A delivery-drone operator wants aircraft turned round at outdoor sites with nobody on duty. It needs a docking station with a robot arm. The drone lands on a deck, the arm swaps its battery pack for a charged one from racks in a shelter, then everything withdraws so that the shutter can close. People may step on the deck at any time, so the machine must notice them and stop. Shelter, racks, shutter and control cabinet come from others.

The maker builds small robot arms. Its largest mill takes 1.1 m, and it won't pay for moulds or die-casting dies on so short a series.

| Item | Target or limit |
|---|---|
| Volume; build cost | 20 a year; €90,000 |
| Load at tool face | 10 kg, tool included |
| Tool face | ISO 9409-1-50-4-M6 |
| Pack | 6 kg, 150 x 200 x 250 mm; drawn straight out at 45°; its top is 2.05 m outside the door, 0.57 m above the deck |
| Pack handle | 22 mm thick, a 10.9 x 19.9 mm lug on each side with 1 mm chamfers |
| Landing scatter | ±50 mm |
| Racks | both walls, up to 2.0 m inside the door; tool face 1.1 m from the centre line, 0.4 to 1.1 m above the deck |
| Aircraft to last rack | 8 s |
| Landing deck | 2.6 x 2.5 m or more; nothing over 20 mm high when shut |
| Person on deck | 1,000 N |
| Door opening for the shutter | 1.0 x 1.9 m or more |
| Power failure | arm stops and holds its load |
| Whole station | 1,000 kg at most |
| Slab | uneven by 20 mm |
| Arm supply | 48 V DC, 500 W mean |
| Environment | outdoor, 0 to 45 °C, arm IP54 |

**Design reasoning**

## What the pack and the racks ask of the arm

The pack comes out at 45°, and the drone never lands quite straight. A four-axis arm that keeps its tool upright can't follow that, so the arm has six axes.

The highest rack slot sets its length. With the tool face level at 1.1 m out and 1.1 m up, the last wrist takes 117 mm of the reach and the second wrist 120 mm of the height. The sideways offset is 166 mm, and the shoulder lies 591 mm above the deck. Upper arm and forearm must then span √(969² + 389²) = 1,044 mm. I make them 613 and 571 mm, 1,184 mm in all.

Stretched out, the tool face is 1.3 m from the shoulder. The load alone gives 10 × 9.81 × 1.3 = 128 N m at the shoulder. With the arm's own 36 kg I estimate 296 N m.

## Reaching both sides of a door that must shut

| Layout | At the brief's limits | Result |
|---|---|---|
| Fixed arm in the doorway | needs up to 2.3 m reach: 226 N m from the load alone; blocks the shutter | out |
| Gantry over the deck | its legs stand on the landing area | out |
| Arm on a rail laid on the deck | bed and cover are 97 mm high | out |
| Arm on a rail sunk in the deck | cover stands 15 mm proud | chosen |

The carriage travels 3,595 mm, from 1.27 m outside the door's middle to 2.33 m inside. It can stand within 0.9 m of the pack, which keeps the load close in.

## A straight rail from a short mill

The bed is four extruded lengths of 959 mm, so each fits the mill. Guide seats, shoulders and rack seat are cut in one setting. Milling each length from solid would start from about 70 kg of aluminium, so one extrusion die is worth buying. The steel guides run across the joints. Over 45 °C each length grows about 0.5 mm more than the steel, and the 1 mm gaps take that.

A 750 W servo gives 22 N m on a 20 mm pitch radius, or 1,100 N. The moving mass is about 71 kg, so force is ample: 15 m/s², or full speed in 0.04 s. At 300 rpm the pinion runs 628 mm/s. With the arm tipping at 296 N m along the rail, blocks 124 mm apart see about 1.2 kN each, small beside the 17 kN or so that size 20 is rated for. The servo's plate shifts 1 mm each way to set the mesh.

## Three joint sizes

| Joints | Load, N m (estimate) | Reducer rated / peak, N m | Motor needs / gives, N m |
|---|---|---|---|
| Base, shoulder: size 32 | 296 | 178 / 430 | 2.9 / 4.4 |
| Elbow: size 25 | 131 | 87 / 200 | 1.3 / 2.1 |
| Wrists: size 20 | 32 | 52 / 105 | 0.3 / 0.8 |

Motor needs are the load divided by 101, before losses. One size down fails at the shoulder (200 against 296) and at the elbow (105 against 131). Size 32 everywhere would save part numbers, but three wrists gain 9.1 kg of reducer and motor. At 1.18 m that adds 105 N m, and the shoulder comes close to its peak.

Each joint has a frameless motor, a strain wave reducer with crossed roller bearing, and a hollow shaft. Supply and bus wires pass through a tube that turns with the output, so they never touch the spinning shaft.

## Holding the arm when the power fails

A rigid pin brake would shock the reducer. Here a sprung pin drops between the arms of a star that slips between two washers. At size 32, six disc springs press with 708 N. With friction 0.25 on two faces at 14.4 mm radius, that is 5.1 N m, or 515 N m at the joint. At 0.15 it is 309 N m, just above the load. No number of springs cures both ends: friction from 0.15 to 0.25 spreads the slip torque 1.67 times, while 430 N m peak over 296 N m load allows only 1.45. The elbow fares no better: its three springs let the star slip at 154 to 257 N m, against 131 N m load and 200 N m peak. The need is therefore missed. Still to be worked out are a lining with steadier friction and the springs that suit it, so that the star always slips between 3.0 and 4.2 N m at base and shoulder, 1.3 and 1.9 at the elbow, and 0.4 and 1.0 at the wrists. Before release the changed brake must have stopped and held a loaded arm. The model still has the plain bronze washers, without the lining or the springs chosen to suit it. The star may turn 90° before it catches, which is 0.9° at the joint and 20 mm at the tool face.

## Holding a pack that hangs at an angle

Two racks on one pinion close the jaws. 2.4 N m on 8 mm gives 150 N per finger. Friction alone would let the pack swing: held level, its middle lies 142 mm from the lugs and pulls with 8.4 N m. Each finger therefore takes a lug in a closed 11 x 20 mm pocket. Two cameras beside the tool find the handle.

## A deck people can stand on

Joists rest on sleepers at most 960 mm apart. The worst place is the floor's inner end, 330 mm past the last sleeper: a person there gives 0.33 kN m, and on about 10 cm³ at a bolt hole that is 33 MPa. Steel sheets would add about 330 kg and break the mass limit, so the sheets are 4 mm aluminium. Two laser scanners on the pedestal watch for people.

## What 20 a year allows

| Pieces | Material | Process and what it asks |
|---|---|---|
| Joint housings, elbow counterpart | aluminium A356 | sand casting, milled seats; the wrist housing's thick knots need a riser and chills |
| Motor cases, end plates, flanges, link tubes | aluminium 6061-T6 | turning, so that the pilots run true |
| Motor shafts; cable tubes | 42CrMo4; stainless 304 | turning |
| Lids | PA12 | nylon powder printing, no mould |
| Sleepers, joists, door frame | steel S235 | sawn box tube, drilled; joist ladders and door portal welded |
| Deck sheets, panels | aluminium 5052-H32 | laser cutting |
| Rail covers | stainless 304 | laser cutting |
| Rail bed; pedestal posts | aluminium 6063-T6 | extrusion, milled; sawn profile |
| Gripper body; jaws | aluminium 6061-T6; steel C45 | milling, rack teeth included |
| Jacket | fabric | cut and sewn; the zips it needs for service aren't in the model yet |

The upper arm tube is 104 mm outside and 88 mm inside. Over its 383 mm, 296 N m bends it by 0.6 mrad, about 0.6 mm a metre further out. Stiffness sets this size, because the stress is 8 MPa in the spigots and about 24 MPa at their screw holes, while 6061-T6 bears some 95 MPa in fatigue.

Motors, reducers, encoders, guides, rack, servo, scanners and cameras are bought.

## Cables

An energy chain with a 145 mm bend radius runs beside the rail and ends inside the door. When the carriage is parked, no chain lies in the doorway. Camera cables run outside the jacket in straps, where they can be changed without opening a joint.

## Assembly and service

1. Level the sleepers from above, bolt on the welded ladders, then shim and line up the bed.
2. Fit guides, rack, sheets, carriage and covers, then build the pedestal.
3. Build each drive on the bench as one cartridge and slide it into its housing.
4. Join the arm outward from the foot, plug in the leads and fit the lids.
5. Close the jacket, fit cameras and gripper, and teach the positions.

Boards and absolute encoders come out once the lids are off. With the back panel off, servo, plate and pinion lift off the carriage plate as one.

## Check against the brief

| Target | Verdict |
|---|---|
| 20 a year, €90,000 | not costed, so a priced parts list is due before release; sand castings, printed lids, laser-cut sheet and shared joint sizes serve it |
| 10 kg | held within peak torque, which leaves 134 N m at the shoulder and 69 at the elbow for starts and stops; both pass their continuous ratings at full stretch, and at the racks the shoulder still bears about 245 N m, so the mean torque over a swap has to be worked out, and the controller must be set never to let the arm wait there under power; life to be tested |
| Tool face | met: four M6 on 50 mm, 31.5 mm recess, 6 mm pin |
| Pack, lugs, scatter | reach met: about 600 of 1,184 mm; the lug's 1 mm and the pocket's 0.5 mm chamfers forgive about 1.5 mm, so camera accuracy is to be tested |
| Racks | reach met: 1,044 of 1,184 mm; carriage reaches 2.33 m inside |
| 8 s | to be tested: 3.17 m at 0.6 m/s is 5.3 s, which leaves 2.7 s to draw the pack, start and stop |
| Deck | met: 2.94 x 2.88 m clear of the door's trim, 15 mm proud |
| 1,000 N | frame met: 33 of S235's 235 MPa; strength and sag of the sheets over 417 mm to be tested |
| Stopping for people | not shown: the scanners' fields have to be worked out from the stopping time and the blind spots behind the drone's legs, then tested |
| Door opening | met: 1.15 x 2.1 m |
| Power failure | missed, and to be tested with the new lining; the margin is thin if friction falls to 0.15, and at 0.25 the star slips at 515 N m in the shoulder and 257 N m in the elbow, above the reducers' peaks of 430 and 200 N m |
| 1,000 kg | met: about 880 kg with a drone on it |
| Slab | met: feet allow 15 mm up and 38 mm down |
| 48 V, 500 W | voltage met; mean power to be tested |
| 0 to 45 °C, IP54 | to be tested |

These weak spots stay open:
- The guides lie open beside their cover, so they are corrosion-coated and need cleaning. The buyer must say who does that on a site with nobody on duty.
- The shutter's lower edge has to seal round the rail; I must ask the buyer for a shaped edge.
- Cameras and jaw ways are unsealed and rely on waiting in the shelter. Rain during a swap still reaches them, so they need covers.
- The arm's joints have software limits only, and need hard stops before a fault can tear the cables. Jacket and cables hold the base, shoulder and first two wrists to half a turn each way, and the camera plugs hold the last wrist to ±110°.

design.py (build123d, millimetres) builds the pieces and their assembly, and ends with product, the parts list, where each made piece names the folder of its shop programs. Its other words: bodies: what moves as one, the first standing still; joins: how the copies of a body hold; joints: a tree, each at 0 in the pose drawn; after: joints that move first; holds_by: the pair that keeps a setting, or hand, or load; stops: copies that meet at the end of a range; couples: gears, screws, belts and cables; cables: drawn only; order: each copy with the way it comes from, and how far; show: about six seconds of the product at work; comes_out: pulls right out; carries: the load of its use; yearly: how many are made in a year; spec: the ratings, loads, sizes and flows of such a product; drives: what moves each axis; tools: tool points with their payload. Part 1 of 5:

FILE: design.py
"""Drone docking station: a jacketed six-axis arm on a rail, recessed in a landing deck."""
import math
from collections import defaultdict
from functools import cache
from types import SimpleNamespace

from build123d import *

# ---------------------------------------------------------------- pose and link lengths
BASE_ANGLE, SHOULDER_ANGLE, ELBOW_ANGLE = 8, -5.5, 65.5
WRIST_1_ANGLE, WRIST_2_ANGLE, WRIST_3_ANGLE = -43, -90, 180
SHOULDER_HEIGHT, UPPER_ARM, FOREARM, FLANGE_REACH = 181, 613, 571, 117
JAW_STROKE, JAW_OPEN = 25, 22
WRIST_3_RANGE = (-110, 110)  # the bare joint turns 360 each way; with the cameras on, their plugs come up to the second wrist

# ---------------------------------------------------------------- deck and door
# The shelter round the door, with its shutter, charging rack and control cabinet, is left out
DECK_Z, SHEET_T, DECK_HALF = 200, 4, 1440  # the sheets' tread pattern is left off
DECK_START, CROSS_SEAM, DOOR_LINE, FLOOR_END = -1905, 135, 1115, 3950
LONG_SEAM, SEAM_GAP, STRIP_W, STRIP_T = 505, 4, 40, 3
SLOT_HALF, SLOT_START = 120, -352
EDGE_BREAK = 0.4  # on the cut edges of sheets, covers and channels that a hand meets
JOIST_W, JOIST_H, JOIST_WALL = 40, 80, 3
JOIST_Y = (170, LONG_SEAM, (LONG_SEAM + DECK_HALF - JOIST_W / 2) / 2, DECK_HALF - JOIST_W / 2)
DECK_SCREW_X, FLOOR_SCREW_X = (DECK_START + 20, -1220, -560, 90, CROSS_SEAM, 625, DOOR_LINE), (2400, FLOOR_END - 25)
SLEEPER_W, SLEEPER_WALL, BUTT_BOLT, BUTT_GAP = 60, 4, 13, 2  # what butts on a sleeper is bolted so far from its middle
SLEEPER_TOP = DECK_Z - SHEET_T - JOIST_H
DOOR_X, DOOR_Y, DOOR_POST, DOOR_TOP = 1170, 630, 60, 2300
FRONT_SLEEPER_X = (DECK_START + 75, -1030)
DECK_CROSS_X, FLOOR_CROSS_X = (DECK_START + 25, CROSS_SEAM, DOOR_LINE), (FLOOR_SCREW_X[0], FLOOR_END - 45)  # one lies under each cross edge of the sheets
FOOT_Y = (-1200, -335, 335, 1200)
TRACK_W, TRACK_DEPTH, JAMB_W, TRIM_W = 40, 25, 55, 45
DOOR_SCREW_Z, DOOR_PARTS_Z = range(330, DOOR_TOP, 210), DECK_Z + 10

# ---------------------------------------------------------------- rail
BED_START, COVER_TOP, COVER_W, COVER_T = -220, 215, 120, 3
BED_PITCH, BED_COUNT, BED_GAP = 960, 4, 1  # the bed is in lengths that the mill can take
BED_L, SHIM_T = BED_COUNT * BED_PITCH, 2
BED_END, BED_Z, BED_JOINT_X = BED_START + BED_L, SLEEPER_TOP + SHIM_T, range(BED_START, BED_START + BED_L + 1, BED_PITCH)
SLEEPER_X = (*FRONT_SLEEPER_X, *BED_JOINT_X)
COVER_PITCH, JOINT_PLATE_L = BED_PITCH // 2, 45
COVER_L, END_COVER_L = COVER_PITCH - JOINT_PLATE_L, COVER_PITCH - JOINT_PLATE_L / 2
BED_FOOT_HALF, BED_FOOT_T, BED_PAD_W, BED_HALF, BED_BOLT_Y = 140, 8, 36, 110, 126
GUIDE_Y, GUIDE_Z, GUIDE_W, GUIDE_H, GUIDE_PITCH, DATUM_H = 85, 165, 20, 17.5, 60, 3  # size 20 profile guide, set against a milled shoulder
BLOCK_X, BLOCK_L, BLOCK_W, BLOCK_H, BLOCK_HOLES, BLOCK_THREAD = 62, 77, 44, 30, (36, 32), 6
# On each length of bed the guide is screwed down at its end holes and at every second one between; the capped holes are left out
GUIDE_SCREWS_ALONG = (GUIDE_PITCH // 2, *range(3 * GUIDE_PITCH // 2, BED_PITCH, 2 * GUIDE_PITCH))
RACK_MODULE, RACK_SIDE, RACK_Z, RACK_BACK, RACK_LEDGE, PINION_TEETH = 2, 20, 186, 38, 14, 20
PINION_Y = RACK_BACK + RACK_SIDE - RACK_MODULE + RACK_MODULE * PINION_TEETH / 2
RACK_SCREWS_ALONG, RACK_SCREW_Y = range(120, BED_PITCH, 240), RACK_BACK + RACK_LEDGE / 2
GUIDE_SCREW_X, RACK_SCREW_X = ([start + x for start in BED_JOINT_X[:-1] for x in along] for along in (GUIDE_SCREWS_ALONG, RACK_SCREWS_ALONG))
END_BLOCK_L, END_BLOCK_W, END_BLOCK_H, END_BLOCK_TOP = 40, 200, 90, 211
BUFFER_D, BUFFER_L, BUFFER_Z = 15, 25, 203
# Each limit switch looks sideways at the passing guide block over a gap of 3 mm, and trips 35 mm before the buffer
SWITCH_X, SWITCH_Y, SWITCH_BODY, SWITCH_PITCH = BLOCK_X - 5, -RACK_BACK - RACK_LEDGE, (28, 16, 10), 10
RISER_L, RISER_W, RISER_H = 70, 45, 25
GUARD_L, GUARD_H, GUARD_SCREW_DROP, GUARD_T = 2 * BLOCK_X + 20, 40, 12, 2
RAIL_RANGE = (BED_START + BED_GAP / 2 + BUFFER_L + BLOCK_X + RISER_L / 2, BED_END - BED_GAP / 2 - BUFFER_L - BLOCK_X - RISER_L / 2)

# ---------------------------------------------------------------- pedestal
PEDESTAL, POST, PANEL_T = 250, 40, 3
CARRIAGE_Z, CARRIAGE_T, ARM_PLATE_T, ARM_Z = GUIDE_Z + BLOCK_H + RISER_H, 15, 20, 610
POST_AT, POST_L = (PEDESTAL - POST) / 2, ARM_Z - ARM_PLATE_T - CARRIAGE_Z - CARRIAGE_T
PANEL_BOTTOM, PANEL_TOP, WINDOW_W, WINDOW_H, WINDOW_Z = 205, 625, 190, 20, (258, 607)
VENT_X, VENT_W, VENT_TOP = (50, 70), 12, 235
PANEL_SCREW_Z = (CARRIAGE_Z + CARRIAGE_T / 2, ARM_Z - ARM_PLATE_T / 2)
SIDE_SCREW_X, END_SCREW_Y, END_PANEL_W = 116, 55, 166
GEARBOX_D, GEARBOX_L, GEARBOX_PILOT, GEARBOX_PCD, GEARBOX_SHAFT, SERVO_L = 80, 95, 60, 70, 20, 160  # frame 80 planetary gearbox
PILOT_DEPTH, PINION_HOLE, BLOCK_SCREW_SUNK, PANEL_HOLE = 4, 48, 5.5, 5.5
MOTOR_PLATE, MOTOR_PLATE_T, MOTOR_PLATE_SCREWS, MESH_PLAY = (144, 86), 8, (62, 28), 1  # the servo's plate shifts this far each way to set the mesh
GROMMET_Z, GROMMET_HOLE, TERMINAL_AT, EARTH_AT = 460, 36, (-40, -20), (30, -20)
SCANNER_X, SCANNER_Z, SCANNER_BODY, SCANNER_H = 228, 308, (100, 96, 46), 90
SCANNER_FLANGE, SCANNER_PITCH, SCANNER_SCREW_DROP, SHELF_T, HOOD_T = 50, 60, 24, 4, 2
SCANNER_SIDE_SCREWS = ((-20, 17), (20, 17))
CHAIN_W, CHAIN_H, CHAIN_Y, CHAIN_PITCH = 60, 50, -177, 50
CHAIN_START, CHAIN_HIGH, CHAIN_LOW, CHAIN_LEVEL, CHAIN_BOTTOM = -75, 567, 514, 1150, 229
GUSSET_X, GUSSET_L, GUSSET_H = 18, 70, 65
CHAIN_TURN, CHAIN_FIXED, BOX_X = 2050, 1900, 1580
TROUGH_START, TROUGH_W, TROUGH_H, TROUGH_T = 1800, 80, 60, 4  # guides the chain's lower run

# ---------------------------------------------------------------- joints
# Each has z from its output plane toward its lid, and x toward its branch.
BEARING_BORE, BEARING_D, BEARING_W = 25, 37, 7  # 6805, sealed (2RS): they keep the reducer's grease from the brake
SHAFT_BORE, WAVE_SEAT, DISC_SEAT, DISC_FLATS, RING_SEAT = 16, 24, 22, 20, 20
TUBE_D, TUBE_BORE, TUBE_SEAT, TUBE_HEAD, TUBE_HEAD_T, TUBE_FLAT = 15, 12, 17, 21, 2, 7
STEADY_D, STEADY_L, INNER_SEAL_D, INNER_SEAL_W = 17, 8, 21, 3  # the bush and the lip seal between motor shaft and cable tube
PRESS, BEARING_FIT, SLIDE, WIDE_SLIDE = 0.04, 0.01, 0.04, 0.1  # interference under hubs and bearings (k5); play in turned and in milled seats
PILOT_PLAY, FREE_PLAY = 0.02, 0.4  # of the motor case in the reducer's brim, which centres it, and in the housing, which doesn't
END_PLATE_T, PILOT_L, RIM_W, LID_SPIGOT = 8.5, 1.5, 8, 6
LID_POCKET, LID_LUG_T, LID_SCREW_ANGLE = 9, 4, 60
# The brake's star is fitted dry, and slips between two keyed washers under nested disc springs.
DISC_GAP, DISC_T, DISC_R, DISC_HUB_R, DISC_ARM_W, BRAKE_PIN_R = 1, 2, 24, 18, 5, 21.3
WASHER_D, WASHER_T, WASHER_PLAY = 35, 1.5, 0.3
SPRING_D, SPRING_BORE, SPRING_T, SPRING_RISE = 34.6, 22.4, 0.5, 0.2  # the cone rises 0.7 when free
CLIP_GROOVE, CLIP_GROOVE_W, CLIP_T = 21, 1.3, 1.2  # DIN 471, 22 mm
RING_LIFT, RING_D, RING_T = 12, 31, 4
BOARD_D, BOARD_T, BOARD_BORE, BOARD_PCD, BOARD_LIFT, PLATE_LIFT = 78, 1.6, 21, 66, 18, 8
NOTCH_X, NOTCH_W, RETAINER_T, ENCODER_D, ENCODER_T = 30, 14, 0.5, 34, 6
FLEXURE_R, FLEXURE_W, FLEXURE_ARC = 19.5, 1.2, 95
SOLENOID_FEET, READ_HEAD_FEET, ENCODER_SCREWS = ((30, -8.5), (30, 8.5)), ((-7, -29), (7, -29)), ((0, 13.5), (0, -13.5))
BOARD_TURN, LEAD_NOTCH_X, LEAD_NOTCH_W, MOTOR_NOTCH, ENCODER_NOTCH = 30, 31, 6, 165, 255
SINK_X, SINK_Y, SINK_FOOT_Y, SINK_STEP, SINK_H, SINK_SCREWS = (-8, 18), (18.5, 33), 25, 7.5, 13.2, ((-3, 29), (6, 29))  # the heat block under the bridge
PAD_T, SINK_SCREW_SUNK = 5, 3.5
PHASE_PITCH, BRIDGE_Y, DRIVER_ROOM, DRIVER_H = 11.9, 21, (6, 12), 1.5  # under each leg of the bridge hang its gate driver and diode
SOCKETS = {"branch power": (13, -24), "tube power": (30, 4), "branch bus": (21, 4), "tube bus": (19, -12), "brake": (23, -4), "motor": (0, 31), "absolute": (-23, -16), "incremental": (-13, -29)}
LEAD_ANGLE, CASE_SCREW_ANGLE, SEAL_GRIP = 150, 80, 0.15
SCREWS_ROUND, FIX_SCREWS, OUT_SCREWS = 8, 12, 16  # round a link's mouth, the reducer's brim and its circular spline
CLOCK_PIN, CLOCK_PIN_L, CLOCK_BACK, CLOCK_SLOT_L = 4, 10, 3, 5.5  # a pin in each mouth takes a slot in the spigot's tip
CASE_PIN, CASE_PIN_L, CASE_PIN_DEEP = 3, 8, 5  # clocks the drive in its housing


def joint_size(**given):
    """One size of joint: the given sizes, and the heights of its stack."""
    s = SimpleNamespace(**given)
    s.r = s.barrel / 2
    s.case_z = s.hub + s.unit_l
    s.ring_z = s.hub + s.spline_w + 0.5
    s.seat_z = s.case_z + s.case_flange
    s.bearing_z = s.case_z + 1.5
    s.stator_z = s.bearing_z + BEARING_W + 1
    s.stack_z = s.stator_z + s.turns
    s.plate_z = s.stack_z + s.stack + s.turns + 0.5
    s.rear_z = s.plate_z + END_PLATE_T
    s.clutch_z = s.rear_z + DISC_GAP
    s.disc_z = s.clutch_z + WASHER_T
    s.spring_z = s.disc_z + DISC_T + WASHER_T
    s.clip_z = s.spring_z + s.springs * SPRING_T + SPRING_RISE
    s.track_z = s.rear_z + RING_LIFT
    s.shaft_end = s.track_z + RING_T
    s.board_z = s.rear_z + BOARD_LIFT
    s.retainer_z = s.board_z + BOARD_T + PLATE_LIFT
    s.rim_z = s.axis + s.r
    s.top_z = s.rim_z + s.lid
    s.unit_r = (s.unit_d - WIDE_SLIDE) / 2
    s.spigot_r = (s.mouth - WIDE_SLIDE) / 2
    s.case_pcd = (s.case_d + s.stator_d) / 2
    s.brim_r = s.spline_d / 2 + 1
    s.rows = (s.spigot / 2,)
    return s


def long_spigot(s, spigot, row):
    """The mouth of a size, made deeper for a tube that is bonded in and takes two rows of screws."""
    return SimpleNamespace(**{**vars(s), "spigot": spigot, "rows": (spigot - row, row)})


LARGE = joint_size(name="Size 32", gear=32, barrel=152, wall=6, axis=83, front=8, lid=22, neck=146, mouth=132, spigot=16, radial=6, radial_l=16,
                   plate=6, hub=13, seal_d=120, seal_w=8, spline_d=110, spline_w=14, flex_d=81, unit_d=142, unit_l=42, brim=3.5,
                   screw=5, out_pcd=100, out_l=25, fix_pcd=132, fix_l=45, case_flange=8, ring=18, ring_d=120,
                   case_d=110, stator_d=94, gap_d=59, rotor_bore=45, stack=36, turns=5, torque=4.4, reducer_g=2970, motor_g=1150, lead=2.2, lead_r=38, bush=7, springs=6)
MEDIUM = joint_size(name="Size 25", gear=25, barrel=120, wall=5, axis=67, front=7, lid=22, neck=116, mouth=100, spigot=14, radial=5, radial_l=16,
                    plate=5, hub=10, seal_d=90, seal_w=6, spline_d=85, spline_w=10, flex_d=63, unit_d=110, unit_l=33.5, brim=3,
                    screw=4, out_pcd=77, out_l=18, fix_pcd=102, fix_l=35, case_flange=5, ring=15, ring_d=93,
                    case_d=90, stator_d=76, gap_d=47, rotor_bore=36, stack=26, turns=4, torque=2.1, reducer_g=1310, motor_g=620, lead=2.2, lead_r=31, bush=7, springs=3)
SMALL = joint_size(name="Size 20", gear=20, barrel=98, wall=5, axis=59, front=6, lid=24, neck=94, mouth=80, spigot=11, radial=4, radial_l=12,
                   plate=4, hub=8, seal_d=75, seal_w=5, spline_d=70, spline_w=7.5, flex_d=51, unit_d=90, unit_l=28.5, brim=3,
                   screw=3, out_pcd=62, out_l=14, fix_pcd=84, fix_l=30, case_flange=4, ring=12, ring_d=77,
                   case_d=74, stator_d=60, gap_d=37, rotor_bore=28, stack=18, turns=3, torque=0.8, reducer_g=810, motor_g=280, lead=1.6, lead_r=26, bush=5.5, springs=1)
UPPER_LINK, FORE_LINK = long_spigot(MEDIUM, 30, 9), long_spigot(SMALL, 24, 7)
GEAR_RATIO = 101  # the brim is fixed and the circular spline turns
BASE_BRANCH, SHOULDER_BRANCH, ELBOW_BRANCH, WRIST_BRANCH = 93, 135, 95, 61
COUNTER_AXIS, COUNTER_BRANCH, COUNTER_TOP, COUNTER_WALL = 63, 100, 120, 8
FOOT_D, FOOT_T, FOOT_PCD, FOOT_PILOT, FOOT_H = 190, 12, 170, 130, SHOULDER_HEIGHT - LARGE.axis
FOOT_PIN, FOOT_PIN_AT, FOOT_PIN_DEEP = 8, (FOOT_PCD / 2, 0), 12
FOOT_PILOT_L, GASKET_T, GASKET_SQUEEZE, FOOT_GLAND, GLAND_LANE = 4, 2, 0.4, 20, 4
FOOT_RECESS = FOOT_PILOT_L + GASKET_T - GASKET_SQUEEZE
UPPER_TUBE, FORE_TUBE = (104, 88), (84, 70)  # outside and bore
UPPER_TUBE_L, FORE_TUBE_L = UPPER_ARM - SHOULDER_BRANCH - ELBOW_BRANCH, FOREARM - COUNTER_BRANCH - WRIST_BRANCH

# ---------------------------------------------------------------- jacket
CLOTH, HEM = 1, 5  # at each joint the housing's hood runs on so far under, or over, the next section
# barrel radius, slack round it, hem's edge, crown height, crown radius, branch height; then rows along the branch: x, half width, half height
BASE_HOOD = (LARGE.r, 6, -HEM, LARGE.top_z + 3, 14, LARGE.axis, ((0, 80, 79), (60, 80, 79), (BASE_BRANCH - 1, 79, 79)))
SHOULDER_HOOD = (LARGE.r, 6, -HEM, LARGE.top_z + 3, 20, LARGE.axis, ((0, 79, 77), (75, 77, 76), (135, 66, 65), (170, 61, 60), (200, 58, 58)))
ELBOW_HOOD = (MEDIUM.r, 12, -HEM, MEDIUM.top_z + 3, 30, MEDIUM.axis, ((0, 68, 62), (85, 65, 61), (120, 61, 60), (150, 58, 58)))
COUNTER_HOOD = (MEDIUM.r + 2, 10, 1, COUNTER_TOP + 6, 36, COUNTER_AXIS, ((0, 68, 55), (60, 69, 54), (120, 66, 52), (160, 54, 50), (195, 48, 48)))
WRIST_1_HOOD = (SMALL.r, 12, -HEM, SMALL.top_z + 2, 20, SMALL.axis, ((0, 57, 53), (61, 56, 52), (95, 51, 50), (125, 48, 48)))
WRIST_2_HOOD = (SMALL.r, 10, -HEM, SMALL.top_z + 2, 10, SMALL.axis, ((0, 56, 53), (35, 55, 53), (WRIST_BRANCH - 1, 52, 52)))
WRIST_3_HOOD = (SMALL.r, 5, -HEM, SMALL.top_z + 3, 12, SMALL.axis, ((0, 52, 52), (35, 52, 52), (WRIST_BRANCH - 1, 52, 52)))
SKIRT = ((96, 0), (97, 14), (96, 28), (88, 48), (80, 66), (76, 82), (75, FOOT_H - 1))
CUFF = ((52, 1), (52, 12), (52.5, 26), (51, 40), (48, 50))
STRAP_W, STRAP_LUG, GREEN_D = 16, 9, 6
UPPER_STRAPS, FORE_STRAPS = (212, 451), (210, 431)

# ---------------------------------------------------------------- tool: z out of the flange, x toward the cameras
FLANGE_L, FLANGE_D, FLANGE_PCD, FLANGE_RECESS, FLANGE_PIN = FLANGE_REACH - SMALL.axis, 63, 50, 31.5, 6  # ISO 9409-1-50-4-M6
CAMERA_PLATE_T, CAMERA_BAR_X, CAMERA_BAR_T, CAMERA_BAR_H, CAMERA_Y, CAMERA_SIDE = 6, 78, 8, 52, 56, 29
CAMERA_TOP, CAMERA_L, LENS_D, LENS_L, BAR_SCREW_Y, CAMERA_SCREW_Z = -56, 50, 30, 38, 18, (-44, -20)
FLANGE_RECESS_DEEP, FLANGE_FLOOR, FLANGE_PIN_DEEP, SOCKET_THREAD, SOCKET_L = 6, 18, 9, 12, 16
CAMERA_PLUG, CAMERA_PLUG_L = 12, 42
ADAPTER_TOP, BODY_TOP, BODY_W, BODY_L, BODY_CORNER = 28, 98, 48, 92, 6
BODY_SCREWS, BODY_SCREW_SUNK, GUIDE_SCREWS, GUIDE_T = ((0, 26), (0, -26)), 10, ((0, 39), (0, -39)), 4
BODY_PILOT_L, BODY_PIN, BODY_PIN_AT = 1.5, 3, (-10, 25.5)
MOTOR_D, MOTOR_L, MOTOR_CAP, MOTOR_FACE, MOTOR_PCD, MOTOR_SHAFT, MOTOR_KEY_W, MOTOR_KEY_TOP = 40, 70, (34, 16), 84, 32, 6, 2, 4  # a size 8 strain wave actuator
MOTOR_ROOM = MOTOR_D + 0.5
JAW_MODULE, JAW_TEETH, JAW_SIDE, JAW_BACK, JAW_L, NECK_L, NECK_W, NECK_CLOSED = 1, 16, 10, 18, 52, 14, 8, 10
JAW_PLAY, FINGER_SLOT, LEAD_IN = 0.1, 2, 0.5
FINGER_TIP, FINGER_HALF = 150, 8
POCKET, POCKET_Z, POCKET_DEEP, POCKET_R, POCKET_PLAY = (11, 20), 136, 6, 2, 0.1  # each finger takes a lug of the pack's handle

# ---------------------------------------------------------------- the aircraft that the station serves
AIRCRAFT_AT, AIRCRAFT_TILT = (-1000, 75, 530), 14
# along the shell, half width, belly, back
SHELL_ROWS = ((-548, 45, 30, 95), (-525, 110, -15, 150), (-455, 160, -70, 212), (-330, 190, -112, 266), (-180, 205, -152, 306), (-30, 208, -172, 304),
              (120, 205, -170, 260), (280, 190, -145, 198), (400, 165, -112, 140), (485, 130, -66, 90), (530, 65, -22, 48))
# in the aircraft's plan: root, motor and foot of each boom on one side; heights above the ground
REAR_BOOM, FRONT_BOOM = ((-385, 150, 700), (-435, 555, 690), (-370, 366, DECK_Z)), ((345, 140, 455), (578, 605, 482), (373, 253, DECK_Z))
HUMP_X, HATCH, BOOM_PLATE, LATCH = (-500, 200), (-385, -35, 112), (290, 375, 20, 95), (50, 55, 24)
ROTOR_R, ROTOR_GAP, BLADE_ANGLES = 340, 40, ((52, 110), (100, 110), (-12, 8), (95, 70))
PACK, PACK_AT, PACK_TILT, HANDLE = (150, 200, 250), (-884, 75, 772), 45, (40, 22, 30)
PACK_REACH, BAY_LEAD_IN = FINGER_TIP + 3, 8  # from the tool flange to the pack in its grip

# ================================================================ features
PITCH = {2: 0.4, 2.5: 0.45, 3: 0.5, 4: 0.7, 5: 0.8, 6: 1, 8: 1.25, 10: 1.5, 12: 1.75}
CLEAR = {2: 2.4, 2.5: 2.9, 3: 3.4, 4: 4.5, 5: 5.5, 6: 6.6, 8: 9}
CAP_HEAD = {2: 3.8, 2.5: 4.5, 3: 5.5, 4: 7, 5: 8.5, 6: 10, 8: 13}
COUNTERBORE = {3: 6.5, 4: 8, 5: 10, 6: 11}
KEY = {2: 1.5, 2.5: 2, 3: 2.5, 4: 3, 5: 4, 6: 5, 8: 6}
RIVET_NUT = {6: (9, 14), 8: (11, 17), 10: (13, 21)}  # body and length
CLINCH_HOLE, LUG_L = 6.4, 18  # for an M5 self-clinching nut; reach of an M5 ring terminal
SUNK = 0.3  # countersunk heads lie this far under a curved wall
UP, DOWN = (Align.CENTER, Align.CENTER, Align.MIN), (Align.CENTER, Align.CENTER, Align.MAX)
FLIP = Rot(180, 0, 0)
HOLES = []  # the hole table of the piece being built


def facing(origin, way):
    """A place whose z points along way."""
    return Location(Plane(origin=origin, z_dir=way))


def at_height(points, z, way=1):
    return [facing((x, y, z), (0, 0, way)) for x, y in points]


def circle_of(diameter, count, start=0):
    return [(diameter / 2 * math.cos(a), diameter / 2 * math.sin(a)) for a in (math.radians(start + 360 * k / count) for k in range(count))]


def corners(x, y):
    return [(i * x, j * y) for i in (-1, 1) for j in (-1, 1)]


def radial_seats(s, diameter):
    """The link screws round a mouth whose face is z = 0 and whose bore runs to -z; a second row is staggered."""
    return [facing((x, y, -depth), (x, y, 0)) for depth, start in zip(s.rows, (180 / SCREWS_ROUND, 0)) for x, y in circle_of(diameter, SCREWS_ROUND, start)]


def clock_seat(s):
    return facing((-s.neck / 2, 0, CLOCK_BACK - s.spigot), (-1, 0, 0))


def mouth_of(branch, height):
    return Location(Plane(origin=(branch, 0, height), x_dir=(0, 0, 1), z_dir=(1, 0, 0)))


def outline(points, plane=Plane.XY):
    """A closed sketch; a third number in a point chamfers that corner."""
    path = []
    for before, point, after in zip([points[-1], *points], points, [*points[1:], points[0]]):
        here = Vector(*point[:2])
        path += [here + (Vector(*p[:2]) - here).normalized() * point[2] for p in (before, after)] if len(point) > 2 else [here]
    with BuildSketch(plane) as sketch:
        Polygon(*[(p.X, p.Y) for p in path], align=None)
    return sketch.sketch


def rounded_plate(length, width, radius, plane=Plane.XY):
    with BuildSketch(plane) as sketch:
        RectangleRounded(length, width, radius)
    return sketch.sketch


def turn(points, mode=Mode.ADD):
    """Revolves a half section (radius, z) about z."""
    revolve(outline(points, Plane.XZ), Axis.Z, mode=mode)


def ring(bore, outside, z0, z1, mode=Mode.ADD):
    turn([(bore / 2, z0), (outside / 2, z0), (outside / 2, z1), (bore / 2, z1)], mode)


def block(x0, x1, y0, y1, z0, z1, mode=Mode.ADD):
    with Locations(((x0 + x1) / 2, (y0 + y1) / 2, (z0 + z1) / 2)):
        Box(abs(x1 - x0), abs(y1 - y0), abs(z1 - z0), mode=mode)


def rod(start, end, diameter, mode=Mode.ADD):
    way = Vector(end) - Vector(start)
    with Locations(facing(start, way)):
        Cylinder(diameter / 2, way.length, align=UP, mode=mode)


def drill(seats, d, depth, counterbore=None, countersink=None, ream=False, blind=False, fit=False):
    """Plain holes from each seat toward its -z. counterbore: (diameter, depth); countersink: diameter at the seat; fit: too close for the laser."""
    with Locations(*seats):
        Cylinder(d / 2, depth, align=DOWN, mode=Mode.SUBTRACT)
        if counterbore:
            Cylinder(counterbore[0] / 2, counterbore[1], align=DOWN, mode=Mode.SUBTRACT)
        if countersink:
            Cone(d / 4, countersink / 2, countersink / 2 - d / 4, align=DOWN, mode=Mode.SUBTRACT)
    HOLES.extend(dict(seat=seat, d=d, depth=depth, counterbore=counterbore, countersink=countersink, ream=ream, blind=blind, fit=fit) for seat in seats)


def tap(seats, d, depth, blind=True, pitch=None):
    """Tapped holes; a blind one has its core drilled two pitches deeper."""
    pitch = pitch or PITCH[d]
    with Locations(*seats):
        Cylinder(d / 2, depth, align=DOWN, mode=Mode.SUBTRACT)
        if blind:
            Cylinder((d - pitch) / 2, depth + 2 * pitch, align=DOWN, mode=Mode.SUBTRACT)
    HOLES.extend(dict(seat=seat, d=d, depth=depth, pitch=pitch, blind=blind) for seat in seats)


def break_edges(part, plane=Plane.XY):
    """Chamfers the edges round both faces of a sheet, or round both ends of a sawn length."""
    chamfer(part.faces().filter_by(plane).edges(), EDGE_BREAK)


def rivet_holes(seats, d, wall):
    drill(seats, RIVET_NUT[d][0], wall, countersink=RIVET_NUT[d][0] + 3)


def threads(seats, d, depth, male=False, pitch=None):
    """The list of a bought part's threads."""
    return [{"male": male, "d": d, "pitch": pitch or PITCH[d], "from": list(seat.position), "to": list((seat * Pos(0, 0, -depth)).position)} for seat in seats]


def link_holes(s, mouth):
    """Countersunk holes for the link screws round a mouth, and the reamed one for its clocking pin."""
    drill([mouth * clock_seat(s)], CLOCK_PIN, (s.neck - s.mouth) / 2 + 1, ream=True)
    drill([mouth * seat for seat in radial_seats(s, s.neck)], CLEAR[s.radial], (s.neck - s.mouth) / 2 + 1, countersink=2.24 * s.radial + 2 * SUNK)


def gear_sketch(module, teeth, backlash):
    """Involute teeth of 20 degrees, the first on +x."""
    pitch_r = module * teeth / 2
    base_r, root_r, tip_r = pitch_r * math.cos(math.radians(20)), pitch_r - 1.25 * module, pitch_r + module
    involute = lambda r: math.tan(math.acos(base_r / r)) - math.acos(base_r / r)
    half = lambda r: (math.pi * module / 2 - backlash) / (2 * pitch_r) + involute(pitch_r) - involute(max(r, base_r))
    spot = lambda r, a: (r * math.cos(a), r * math.sin(a))
    flank, step = [base_r + (tip_r - base_r) * (k / 4) ** 1.5 for k in range(5)], 2 * math.pi / teeth
    with BuildSketch() as sketch:
        with BuildLine():
            for a in (step * k for k in range(teeth)):
                for way in (-1, 1):
                    Line(spot(root_r, a + way * half(root_r)), spot(base_r, a + way * half(base_r)))
                    Spline(*[spot(r, a + way * half(r)) for r in flank])
                ThreePointArc(spot(tip_r, a - half(tip_r)), spot(tip_r, a), spot(tip_r, a + half(tip_r)))
                ThreePointArc(spot(root_r, a + half(root_r)), spot(root_r, a + step / 2), spot(root_r, a + step - half(root_r)))
        make_face()
    return sketch.sketch


def rack_gaps(module, first, last):
    """Corners of a rack's gaps, as (along, above the pitch line); gap 0 is centred on 0."""
    pitch, slope = math.pi * module, math.tan(math.radians(20))
    return [(k * pitch + way * (pitch / 4 + h * slope), h) for k in range(first, last + 1) for way, h in ((-1, module), (-1, -1.25 * module), (1, -1.25 * module), (1, module))]


def angle_sketch(flat, upright, t):
    """A bent angle in XZ: one leg along +x, one along +z, with an inside radius of one thickness."""
    with BuildSketch(Plane.XZ) as sketch:
        Polygon((0, 0), (flat, 0), (flat, t), (t, t), (t, upright), (0, upright), align=None)
        fillet(sketch.vertices().sort_by_distance((t, t, 0))[0], t)
        fillet(sketch.vertices().sort_by_distance((0, 0, 0))[0], 2 * t)
    return sketch.sketch


# ================================================================ standard parts
def screw(standard, d, length):
    with BuildPart() as part:
        shank = [(0, -length), (d / 2, -length, 0.12 * d)]
        top, key = {"ISO4762": (d, KEY[d]), "ISO7380": (0.55 * d, 0.62 * d), "ISO10642": (0, 0.62 * d)}[standard]
        if standard == "ISO4762":
            turn([*shank, (d / 2, 0), (CAP_HEAD[d] / 2, 0), (CAP_HEAD[d] / 2, top, 0.08 * d), (0, top)])
        elif standard == "ISO7380":
            turn([*shank, (d / 2, 0), (0.95 * d, 0), (0.95 * d, 0.08 * d), (0.75 * d, 0.36 * d), (0.4 * d, top), (0, top)])
        else:
            turn([*shank, (d / 2, -0.62 * d), (1.12 * d, 0), (0, 0)])
        with BuildSketch(Plane.XY.offset(top)):
            RegularPolygon(key / 2, 6, major_radius=False)
        extrude(amount=-0.4 * d, mode=Mode.SUBTRACT)
    return part.part


def plain_ring(bore, outside, z0, z1, edge=0):
    with BuildPart() as part:
        ring(bore, outside, z0, z1)
        if edge:
            chamfer(part.edges().filter_by(GeomType.CIRCLE), edge)
    return part.part


def o_ring(bore, cord):
    with BuildPart() as part:
        Torus((bore + cord) / 2, cord / 2)
    return part.part


def standoff(length):
    with BuildPart() as part:
        with BuildSketch():
            RegularPolygon(2.5, 6, major_radius=False)
        extrude(amount=length)
        Cylinder(1.5, 5.5, align=DOWN)
        drill([Pos(0, 0, length)], 3, 6)
    return part.part


def nut(d, flats, height):
    with BuildPart() as part:
        with BuildSketch():
            RegularPolygon(flats / 2, 6, major_radius=False)
            Circle(d / 2, mode=Mode.SUBTRACT)
        extrude(amount=height)
    return part.part


def rivet_nut(d):
    """Countersunk, with its thread at the far end; the bulge that it forms behind the wall is left off"""
    r, length = RIVET_NUT[d][0] / 2, RIVET_NUT[d][1]
    return stud_part([(r - 0.8, 0), (r + 1.5, 0), (r, -1.5), (r, -length), (d / 2, -length), (d / 2, d + 2 - length), (r - 0.8, d + 2 - length)])


def clinch_nut():
    return stud_part([(2.5, 2), (4.35, 2), (4.35, 0), (CLINCH_HOLE / 2, 0), (CLINCH_HOLE / 2, -0.9), (2.5, -0.9)])


def cable_gland():
    with BuildPart() as part:
        turn([(2, -8), (6, -8), (6, 5.5), (8.3, 5.5), (8.3, 16), (6, 22), (2, 22)])
        with BuildSketch():
            RegularPolygon(7.5, 6, major_radius=False)
            Circle(2, mode=Mode.SUBTRACT)
        extrude(amount=3.5)
    return part.part


def earth_lug():
    with BuildPart() as part:
        ring(5.3, 10, 0, 1)
        block(3.5, 11, -2.5, 2.5, 0, 1)
        rod((9, 0, 3), (LUG_L, 0, 3), 5.5)
    return part.part


def dowel(d, length):
    return stud_part([(0, 0), (d / 2, 0, d / 10), (d / 2, length, d / 10), (0, length)])


def stud_part(profile):
    """A bought part that is round: a foot, a buffer, a bush, a grommet."""
    with BuildPart() as part:
        turn(profile)
    return part.part


# ================================================================ deck and door
BOTH = (-1, 1)
CHAIN_FOOT_HOLES = [(CHAIN_FIXED - back, CHAIN_Y - 21) for back in (20, 50)]
TROUGH_SCREWS = [(x, -JOIST_Y[0]) for x in FLOOR_SCREW_X]
BOX_HOLES = [(BOX_X + 65 * way, CHAIN_Y - 68 + 24 * way) for way in BOTH]
BOX_DROP = (BOX_X, CHAIN_Y - 75)
JAMB_Y = DOOR_Y - DOOR_POST / 2
BOLTED_Y = [way * y for way in BOTH for y in (JOIST_Y[0], JOIST_Y[-1])]  # each ladder is bolted down by its outer joists
FOOT_SEATS, BED_SEATS = at_height([(0, y) for y in FOOT_Y], -SLEEPER_W / 2, -1), at_height(corners(BUTT_BOLT, BED_BOLT_Y), SLEEPER_W / 2)
LADDER_SEATS, SILL_SEATS = (at_height([(x, y) for x in xs for y in BOLTED_Y], SLEEPER_W / 2) for xs in ((0,), (-BUTT_BOLT, BUTT_BOLT)))
DECK_BOLT_X, FLOOR_BOLT_X = [*(x for x in SLEEPER_X if x < DOOR_X), DOOR_X - BUTT_BOLT], [DOOR_X + BUTT_BOLT, *(x for x in SLEEPER_X if x > DOOR_X)]
DECK_JOIST, FLOOR_JOIST = (DECK_START, DOOR_X - BUTT_GAP), (DOOR_X + BUTT_GAP, FLOOR_END)
CROSS_Y = [(a + b) / 2 for a, b in zip(JOIST_Y, JOIST_Y[1:])]
SHORT_CROSS, LONG_CROSS = (JOIST_Y[k + 1] - JOIST_Y[k] - JOIST_W for k in (0, 1))
joist_seats = lambda xs: at_height([(x, 0) for x in xs], JOIST_H / 2)
POST_SEATS = [[facing((x * DOOR_POST / 2, y * DOOR_POST / 2, z), (x, y, 0)) for z in DOOR_SCREW_Z] for x, y in ((0, -1), (-1, 0))]


def box_section(w, h, wall, plane):
    with BuildSketch(plane) as sketch:
        RectangleRounded(w, h, 2 * wall)
        RectangleRounded(w - 2 * wall, h - 2 * wall, wall, mode=Mode.SUBTRACT)
    return sketch.sketch


def tube_cap(w, h, wall):
    with BuildPart() as part:
        extrude(rounded_plate(w, h, 2 * wall), 3)
        extrude(box_section(w - 2 * wall, h - 2 * wall, wall / 2, Plane.XY), -12)
    return part.part


def sleeper(seats):
    """The feet's studs come up through it, so that it is levelled and locked from above."""
    with BuildPart() as part:
        extrude(box_section(SLEEPER_W, SLEEPER_W, SLEEPER_WALL, Plane.XZ), DECK_HALF, both=True)
        rivet_holes(FOOT_SEATS, 10, SLEEPER_WALL)
        drill(at_height([(0, y) for y in FOOT_Y], SLEEPER_W / 2), 11, SLEEPER_WALL)
        rivet_holes(seats, 8, SLEEPER_WALL)
    return part.part


def make_sleeper():
    return sleeper(LADDER_SEATS + BED_SEATS)


def make_door_sill():
    return sleeper(SILL_SEATS)


def joist(span, screws_x, bolts_x):
    """Its bolts go in through the larger holes on top."""
    with BuildPart() as part:
        extrude(box_section(JOIST_W, JOIST_H, JOIST_WALL, Plane.YZ.offset(span[0])), span[1] - span[0])
        rivet_holes(joist_seats(screws_x), 6, JOIST_WALL)
        drill(joist_seats(bolts_x), 16, JOIST_WALL)
        drill(at_height([(x, 0) for x in bolts_x], -JOIST_H / 2, -1), 10, JOIST_WALL)
    return part.part


def make_joist():
    return joist(DECK_JOIST, DECK_SCREW_X, DECK_BOLT_X)


def make_floor_joist():
    return joist(FLOOR_JOIST, FLOOR_SCREW_X, FLOOR_BOLT_X)


def cross_member(length):
    with BuildPart() as part:
        extrude(box_section(JOIST_W, JOIST_H, JOIST_WALL, Plane.XZ), length / 2, both=True)
        rivet_holes(joist_seats([0]), 6, JOIST_WALL)
    return part.part


def make_short_cross_member():
    return cross_member(SHORT_CROSS)


def make_long_cross_member():
    return cross_member(LONG_CROSS)


def sheet_holes(xs, ys):
    drill(at_height([(x, y) for x in xs for y in ys], SHEET_T), 8, SHEET_T)


def make_deck_side_sheet():
    with BuildPart() as part:
        block(DECK_START, CROSS_SEAM - SEAM_GAP, LONG_SEAM + SEAM_GAP, DECK_HALF, 0, SHEET_T)
        break_edges(part)
        sheet_holes(DECK_SCREW_X[:4], JOIST_Y[2:])
    return part.part


def make_deck_middle_sheet():
    with BuildPart() as part:
        block(DECK_START, CROSS_SEAM - SEAM_GAP, SEAM_GAP - LONG_SEAM, LONG_SEAM - SEAM_GAP, 0, SHEET_T)
        block(SLOT_START, CROSS_SEAM, -SLOT_HALF, SLOT_HALF, 0, SHEET_T, Mode.SUBTRACT)
        break_edges(part)
        sheet_holes(DECK_SCREW_X[:4], (-JOIST_Y[0], JOIST_Y[0]))
    return part.part


def make_deck_door_sheet():
    with BuildPart() as part:
        block(CROSS_SEAM + SEAM_GAP, DOOR_LINE - SEAM_GAP, SLOT_HALF, DECK_HALF, 0, SHEET_T)
        break_edges(part)
        sheet_holes(DECK_SCREW_X[5:6], JOIST_Y)
    return part.part


def floor_sheet(part, way):
    block(DOOR_LINE + SEAM_GAP, FLOOR_END, way * SLOT_HALF, way * DECK_HALF, 0, SHEET_T)
    block(DOOR_LINE, DOOR_X + DOOR_POST / 2 + 3, way * (JAMB_Y - 3), way * (JAMB_Y + DOOR_POST + 3), 0, SHEET_T, Mode.SUBTRACT)
    break_edges(part)
    sheet_holes(FLOOR_SCREW_X, [way * y for y in JOIST_Y])


def make_far_floor_sheet():
    with BuildPart() as part:
        floor_sheet(part, 1)
    return part.part


def make_near_floor_sheet():
    with BuildPart() as part:
        floor_sheet(part, -1)
        drill(at_height(CHAIN_FOOT_HOLES + BOX_HOLES, SHEET_T), CLINCH_HOLE, SHEET_T, fit=True)
        drill(at_height([BOX_DROP], SHEET_T), 20, SHEET_T)
    return part.part


def make_long_seam_strip():
    with BuildPart() as part:
        block(DECK_START, CROSS_SEAM - STRIP_W / 2 - 1, -STRIP_W / 2, STRIP_W / 2, 0, STRIP_T)
        break_edges(part)
        drill(at_height([(x, 0) for x in DECK_SCREW_X[:4]], STRIP_T), 8, STRIP_T)
    return part.part


def make_cross_seam_strip():
    with BuildPart() as part:
        block(-STRIP_W / 2, STRIP_W / 2, SLOT_HALF, DECK_HALF, 0, STRIP_T)
        break_edges(part)
        drill(at_height([(0, y) for y in (*JOIST_Y, *CROSS_Y)], STRIP_T), 8, STRIP_T)
    return part.part


def make_door_post():
    """One row of rivet nuts takes the track; the other takes the jamb on the far post, and is spare on the near one."""
    with BuildPart() as part:
        extrude(box_section(DOOR_POST, DOOR_POST, JOIST_WALL, Plane.XY.offset(SLEEPER_TOP)), DOOR_TOP - SLEEPER_TOP)
        break_edges(part)
        for seats in POST_SEATS:
            rivet_holes(seats, 6, JOIST_WALL)
    return part.part


def make_door_lintel():
    with BuildPart() as part:
        extrude(box_section(DOOR_POST, DOOR_POST, JOIST_WALL, Plane.XZ), DOOR_Y + DOOR_POST / 2, both=True)
    return part.part


def channel_points(w, h, wall):
    return [(-w / 2, 0), (w / 2, 0), (w / 2, h), (w / 2 - wall, h), (w / 2 - wall, wall), (wall - w / 2, wall), (wall - w / 2, h), (-w / 2, h)]


def door_channel(part, w, h):
    extrude(outline(channel_points(w, h, 3), Plane.XY.offset(DOOR_PARTS_Z)), DOOR_TOP - DOOR_PARTS_Z, dir=(0, 0, 1))
    break_edges(part)
    drill([facing((0, 0, z), (0, -1, 0)) for z in DOOR_SCREW_Z], 8, 3)


def make_door_track():
    with BuildPart() as part:
        door_channel(part, TRACK_W, TRACK_DEPTH)
    return part.part


def make_door_jamb():
    with BuildPart() as part:
        door_channel(part, DOOR_POST, JAMB_W)
        drill([facing((-DOOR_POST / 2, JAMB_W - 10, z), (-1, 0, 0)) for z in DOOR_SCREW_Z], CLEAR[6], 3)
    return part.part


def make_door_trim():
    with BuildPart() as part:
        block(0, TRIM_W + 20, DOOR_PARTS_Z, DOOR_TOP, 0, STRIP_T)
        break_edges(part)
        drill(at_height([(TRIM_W + 10, z) for z in DOOR_SCREW_Z], STRIP_T), 8, STRIP_T)
    return part.part


# ================================================================ rail
def mirrored(half):
    return half + [(-y, z) for y, z in reversed(half)]


def bed_section(stock=0):
    """stock: what the extrusion has on the faces that are milled: its pads, the guides' seats and shoulders, the rack's ledge and back."""
    pad, datum, ledge = BED_FOOT_HALF - BED_PAD_W, GUIDE_Y - GUIDE_W / 2 + stock, RACK_BACK + RACK_LEDGE
    return mirrored([(pad, BED_Z + 1), (pad, BED_Z - stock), (BED_FOOT_HALF, BED_Z - stock), (BED_FOOT_HALF, BED_Z + BED_FOOT_T), (BED_HALF, BED_Z + BED_FOOT_T), (BED_HALF, GUIDE_Z + stock),
                     (datum, GUIDE_Z + stock), (datum, GUIDE_Z + DATUM_H), (ledge, GUIDE_Z + DATUM_H), (ledge, RACK_Z + stock), (RACK_BACK + stock, RACK_Z + stock), (RACK_BACK + stock, COVER_TOP - COVER_T)])


BED_ROOMS = [mirrored([(44, BED_Z + 7), (44, GUIDE_Z + 4), (30, GUIDE_Z + 4), (30, COVER_TOP - 12)]),
             *[[(way * 52, BED_Z + 7), (way * 102, BED_Z + 7), (way * 102, GUIDE_Z - 13), (way * 52, GUIDE_Z - 13)] for way in BOTH]]
BED_SPAN = (BED_GAP / 2, BED_PITCH - BED_GAP / 2)
BED_ENDS = [Pos(BED_SPAN[0], 0, 0), Pos(BED_SPAN[1], 0, 0) * Rot(0, 0, 180)]
RAIL_ENDS = [Pos(BED_START, 0, 0) * BED_ENDS[0], Pos(BED_END - BED_PITCH, 0, 0) * BED_ENDS[1]]
END_BLOCK_HOLES = [(way * y, z) for way in BOTH for y, z in ((GUIDE_Y, GUIDE_Z - 6.5), (RACK_BACK + 2, GUIDE_Z + 12))]
COVER_HOLES, JOINT_PLATE_HOLES = corners(COVER_L / 2 - 25, 22), [(way * BUTT_BOLT, 0) for way in BOTH]
JOINT_PLATE_X = range(BED_START + COVER_PITCH, BED_END, COVER_PITCH)
COVERS = [("Rail end cover", COVER_HOLES, [Pos(BED_START + COVER_PITCH / 2, 0, 0), Pos(BED_END - COVER_PITCH / 2, 0, 0) * Rot(0, 0, 180)]),
          ("Rail cover", COVER_HOLES, [Pos(x + COVER_PITCH / 2, 0, 0) for x in JOINT_PLATE_X[:-1]]), ("Rail joint plate", JOINT_PLATE_HOLES, [Pos(x, 0, 0) for x in JOINT_PLATE_X])]
SWITCH_HOLES, SWITCH_Z = [(SWITCH_X + way * SWITCH_PITCH / 2, SWITCH_Y + 5) for way in BOTH], RACK_Z + SWITCH_BODY[2] / 2
GLAND_SEAT, EARTH_SEAT = facing((-END_BLOCK_L, SWITCH_Y, SWITCH_Z), (-1, 0, 0)), Location(Plane(origin=(-END_BLOCK_L, 0, GUIDE_Z), x_dir=(0, 0, -1), z_dir=(-1, 0, 0)))
BED_HOLES = [(x, way * BED_BOLT_Y) for x in (BUTT_BOLT, BED_PITCH - BUTT_BOLT) for way in BOTH]
BED_BOLTS = [(start + x, y) for start in BED_JOINT_X[:-1] for x, y in BED_HOLES]


def make_rail_bed():
    """One length; all four are alike. The gaps between them take up the heat's stretch against the steel guides."""
    covers = [(middle + x, y) for middle in (COVER_PITCH / 2, 1.5 * COVER_PITCH) for x, y in COVER_HOLES]
    plates = [(joint + x, y) for joint in (0, COVER_PITCH, BED_PITCH) for x, y in JOINT_PLATE_HOLES if 0 < joint + x < BED_PITCH]
    with BuildPart() as part:
        extrude(outline(bed_section(), Plane.YZ.offset(BED_SPAN[0])), BED_PITCH - BED_GAP, dir=(1, 0, 0))
        for room in BED_ROOMS:
            extrude(outline(room, Plane.YZ.offset(BED_SPAN[0])), BED_PITCH - BED_GAP, dir=(1, 0, 0), mode=Mode.SUBTRACT)
        drill(at_height(BED_HOLES, BED_Z + BED_FOOT_T), 10, BED_FOOT_T)
        tap(at_height([(x, way * GUIDE_Y) for x in GUIDE_SCREWS_ALONG for way in BOTH], GUIDE_Z), 5, 13, blind=False)
        tap(at_height([(x, RACK_SCREW_Y) for x in RACK_SCREWS_ALONG], RACK_Z), 6, 14)
        tap([end * seat for end in BED_ENDS for seat in at_height(SWITCH_HOLES, RACK_Z)], 3, 8)
        tap(at_height(covers + plates, COVER_TOP - COVER_T), 4, 9, blind=False)
        tap([end * facing((0, y, z), (-1, 0, 0)) for end in BED_ENDS for y, z in END_BLOCK_HOLES], 6, 12)
    return part.part


def make_bed_shim():
    """Lies under both lengths at a joint; foils are added under it until the guides' seats are level."""
    with BuildPart() as part:
        extrude(rounded_plate(SLEEPER_W - 4 * SLEEPER_WALL, BED_PAD_W, 2, Plane(origin=(0, BED_FOOT_HALF - BED_PAD_W / 2 - BED_BOLT_Y, 0))), SHIM_T)
        drill(at_height(JOINT_PLATE_HOLES, SHIM_T), 10, SHIM_T)
    return part.part


def rail_cover(length, holes, middle=0):
    with BuildPart() as part:
        extrude(rounded_plate(length - 1, COVER_W, 1.5, Plane(origin=(middle, 0, 0))), COVER_T)
        break_edges(part)
        drill(at_height(holes, COVER_T), CLEAR[4], COVER_T, countersink=9)
    return part.part


def make_rail_end_cover():
    return rail_cover(END_COVER_L - BED_GAP, COVER_HOLES, (COVER_L - END_COVER_L + BED_GAP) / 2)


def make_rail_cover():
    return rail_cover(COVER_L, COVER_HOLES)


def make_rail_joint_plate():
    return rail_cover(JOINT_PLATE_L, JOINT_PLATE_HOLES)

def make_rail_end_block():
    """Its face x = 0 lies on the end of the bed."""
    with BuildPart() as part:
        block(-END_BLOCK_L, 0, -END_BLOCK_W / 2, END_BLOCK_W / 2, END_BLOCK_TOP - END_BLOCK_H, END_BLOCK_TOP)
        drill([facing((-END_BLOCK_L, y, z), (-1, 0, 0)) for y, z in END_BLOCK_HOLES], CLEAR[6], END_BLOCK_L)
        tap([facing((0, way * GUIDE_Y, BUFFER_Z), (1, 0, 0)) for way in BOTH], 6, 12)
        tap([GLAND_SEAT], 12, END_BLOCK_L, blind=False, pitch=1.5)
        tap([EARTH_SEAT], 5, 11)
    return part.part


def limit_switch():
    with BuildPart() as part:
        with Locations((SWITCH_X, SWITCH_Y, RACK_Z)):
            Box(*SWITCH_BODY, align=UP)
        drill(at_height(SWITCH_HOLES, RACK_Z + SWITCH_BODY[2]), CLEAR[3], SWITCH_BODY[2])
    return part.part


def guide_section(gap):
    w = GUIDE_W / 2 + gap
    return mirrored([(w, 0), (w, 5), (w - 2.5, 7.5), (w - 2.5, 10), (w, 12.5), (w, GUIDE_H - 2 + gap), (w - 2, GUIDE_H + gap)])


def profile_guide():
    with BuildPart() as part:
        extrude(outline(guide_section(0), Plane.YZ.offset(BED_START + 2)), BED_L - 4, dir=(1, 0, 0))
        drill(at_height([(x, 0) for x in GUIDE_SCREW_X], GUIDE_H), 6, GUIDE_H, counterbore=(9.5, 8.5))
    return part.part


BLOCK_SEATS = at_height(corners(BLOCK_HOLES[0] / 2, BLOCK_HOLES[1] / 2), BLOCK_H)


def guide_block():
    with BuildPart() as part:
        block(-BLOCK_L / 2, BLOCK_L / 2, -BLOCK_W / 2, BLOCK_W / 2, 4.5, BLOCK_H)
        extrude(outline(guide_section(0.05), Plane.YZ), BLOCK_L, both=True, mode=Mode.SUBTRACT)
        drill(BLOCK_SEATS, 5, BLOCK_THREAD)
    return part.part


def rail_rack():
    """Two stock lengths, butted on a gauge rack, are drawn as one"""
    pitch_line = RACK_BACK + RACK_SIDE - RACK_MODULE
    first, last = (round(x / (math.pi * RACK_MODULE)) for x in (RAIL_RANGE[0] - 40, RAIL_RANGE[1] + 40))
    teeth = [(x, pitch_line + h) for x, h in rack_gaps(RACK_MODULE, first, last)][2:-2]
    with BuildPart() as part:
        extrude(outline([*teeth, (teeth[-1][0], RACK_BACK), (teeth[0][0], RACK_BACK)], Plane.XY.offset(RACK_Z)), RACK_SIDE, dir=(0, 0, 1))
        drill(at_height([(x, RACK_SCREW_Y) for x in RACK_SCREW_X], RACK_Z + RACK_SIDE), 7, RACK_SIDE, counterbore=(11, 7))
    return part.part


KEY_W, KEY_TOP = 6, 12.8  # DIN 6885 key on a 20 mm shaft
RAIL_BACKLASH, JAW_BACKLASH = 0.1, 0.08


def make_rail_pinion():
    with BuildPart() as part:
        extrude(gear_sketch(RACK_MODULE, PINION_TEETH, RAIL_BACKLASH), RACK_SIDE)
        turn([(0, 0), (GEARBOX_SHAFT / 2 + 0.5, 0), (GEARBOX_SHAFT / 2, 0.5), (GEARBOX_SHAFT / 2, RACK_SIDE - 0.5), (GEARBOX_SHAFT / 2 + 0.5, RACK_SIDE), (0, RACK_SIDE)], Mode.SUBTRACT)
        block(0, KEY_TOP, -KEY_W / 2, KEY_W / 2, 0, RACK_SIDE, Mode.SUBTRACT)
    return part.part


GEARBOX_SEATS = at_height(circle_of(GEARBOX_PCD, 4, 45), 0, -1)
SERVO_Z = CARRIAGE_Z + CARRIAGE_T + MOTOR_PLATE_T
PINION_DROP = SERVO_Z - RACK_Z - 0.5


def rail_servo():
    with BuildPart() as part:
        turn([(12.55, -3), (GEARBOX_PILOT / 2 - 0.02, -3, 0.5), (GEARBOX_PILOT / 2 - 0.02, 0), (GEARBOX_D / 2, 0), (GEARBOX_D / 2, GEARBOX_L), (0, GEARBOX_L), (0, 40.1), (12.55, 40.1)])
        extrude(rounded_plate(GEARBOX_D + 2, GEARBOX_D + 2, 10, Plane.XY.offset(GEARBOX_L - 15)), 15)
        extrude(rounded_plate(GEARBOX_D, GEARBOX_D, 14, Plane.XY.offset(GEARBOX_L)), SERVO_L)
        rod((0, 0, GEARBOX_L + SERVO_L - 30), (0, -GEARBOX_D / 2 - 22, GEARBOX_L + SERVO_L - 30), 26)
        drill(GEARBOX_SEATS, 6, 12)
    return part.part


def rail_servo_shaft():
    with BuildPart() as part:
        turn([(0, -PINION_DROP), ((GEARBOX_SHAFT - SLIDE) / 2, -PINION_DROP, 0.5), ((GEARBOX_SHAFT - SLIDE) / 2, RACK_SIDE - PINION_DROP), (12.5, RACK_SIDE - PINION_DROP), (12.5, 40), (0, 40)])
        block(0, KEY_TOP - 0.3, -KEY_W / 2, KEY_W / 2, 1 - PINION_DROP, RACK_SIDE - PINION_DROP - 1)
    return part.part


# ================================================================ pedestal
HALF = PEDESTAL / 2
BLOCK_SCREWS = [(x + dx, y + dy) for x, y in corners(BLOCK_X, GUIDE_Y) for dx, dy in corners(BLOCK_HOLES[0] / 2, BLOCK_HOLES[1] / 2)]
TERMINAL_HOLES = [(TERMINAL_AT[0], TERMINAL_AT[1] + 26 * way) for way in BOTH]
CHAIN_BRACKET_L, CHAIN_SHELF, CHAIN_SCREW_Z = 100, 82, 32
CHAIN_BRACKET_Z, CHAIN_SCREW_X = CHAIN_HIGH - CHAIN_H / 2 - PANEL_T, (CHAIN_START + 20, CHAIN_START + 80)
FRONT_NUTS, END_NUTS = [(x, CHAIN_BRACKET_Z + CHAIN_SCREW_Z) for x in CHAIN_SCREW_X], [(way * SCANNER_PITCH / 2, SCANNER_Z - SCANNER_SCREW_DROP) for way in BOTH]


def edge_seats(z):
    """Panel screws in the edges of a pedestal plate."""
    return ([facing((x * SIDE_SCREW_X, y * HALF, z), (0, y, 0)) for x, y in corners(1, 1)]
            + [facing((x * HALF, y * END_SCREW_Y, z), (x, 0, 0)) for x, y in corners(1, 1)])


def make_carriage_riser():
    with BuildPart() as part:
        Box(RISER_L, RISER_W, RISER_H, align=UP)
        drill(at_height(corners(BLOCK_HOLES[0] / 2, BLOCK_HOLES[1] / 2), RISER_H), CLEAR[5], RISER_H)
        tap([facing((0, RISER_W / 2, RISER_H / 2), (0, 1, 0))], 4, 10)
    return part.part


GUARD_HOLES = [(way * BLOCK_X, 0) for way in BOTH]


def make_pinion_guard():
    """Shuts the gap between the back risers, through which a finger could reach the pinion."""
    with BuildPart() as part:
        extrude(rounded_plate(GUARD_L, GUARD_H, 4, Plane(origin=(0, GUARD_SCREW_DROP - GUARD_H / 2, 0))), GUARD_T)
        drill(at_height(GUARD_HOLES, GUARD_T), PANEL_HOLE, GUARD_T)
    return part.part


def make_carriage_plate():
    with BuildPart() as part:
        extrude(rounded_plate(PEDESTAL, PEDESTAL, 2), CARRIAGE_T)
        rod((0, PINION_Y, 0), (0, PINION_Y, CARRIAGE_T), PINION_HOLE, Mode.SUBTRACT)
        drill(at_height(BLOCK_SCREWS, CARRIAGE_T), CLEAR[5], CARRIAGE_T, counterbore=(COUNTERBORE[5], BLOCK_SCREW_SUNK))
        tap(at_height([(x, PINION_Y + y) for x, y in corners(*MOTOR_PLATE_SCREWS)], CARRIAGE_T), 6, CARRIAGE_T, blind=False)
        tap(at_height(corners(POST_AT, POST_AT), CARRIAGE_T), 8, CARRIAGE_T, blind=False)
        tap(at_height(TERMINAL_HOLES, CARRIAGE_T), 4, 9)
        tap(at_height([EARTH_AT], CARRIAGE_T), 5, CARRIAGE_T, blind=False)
        tap(edge_seats(CARRIAGE_T / 2), 4, 9)
    return part.part
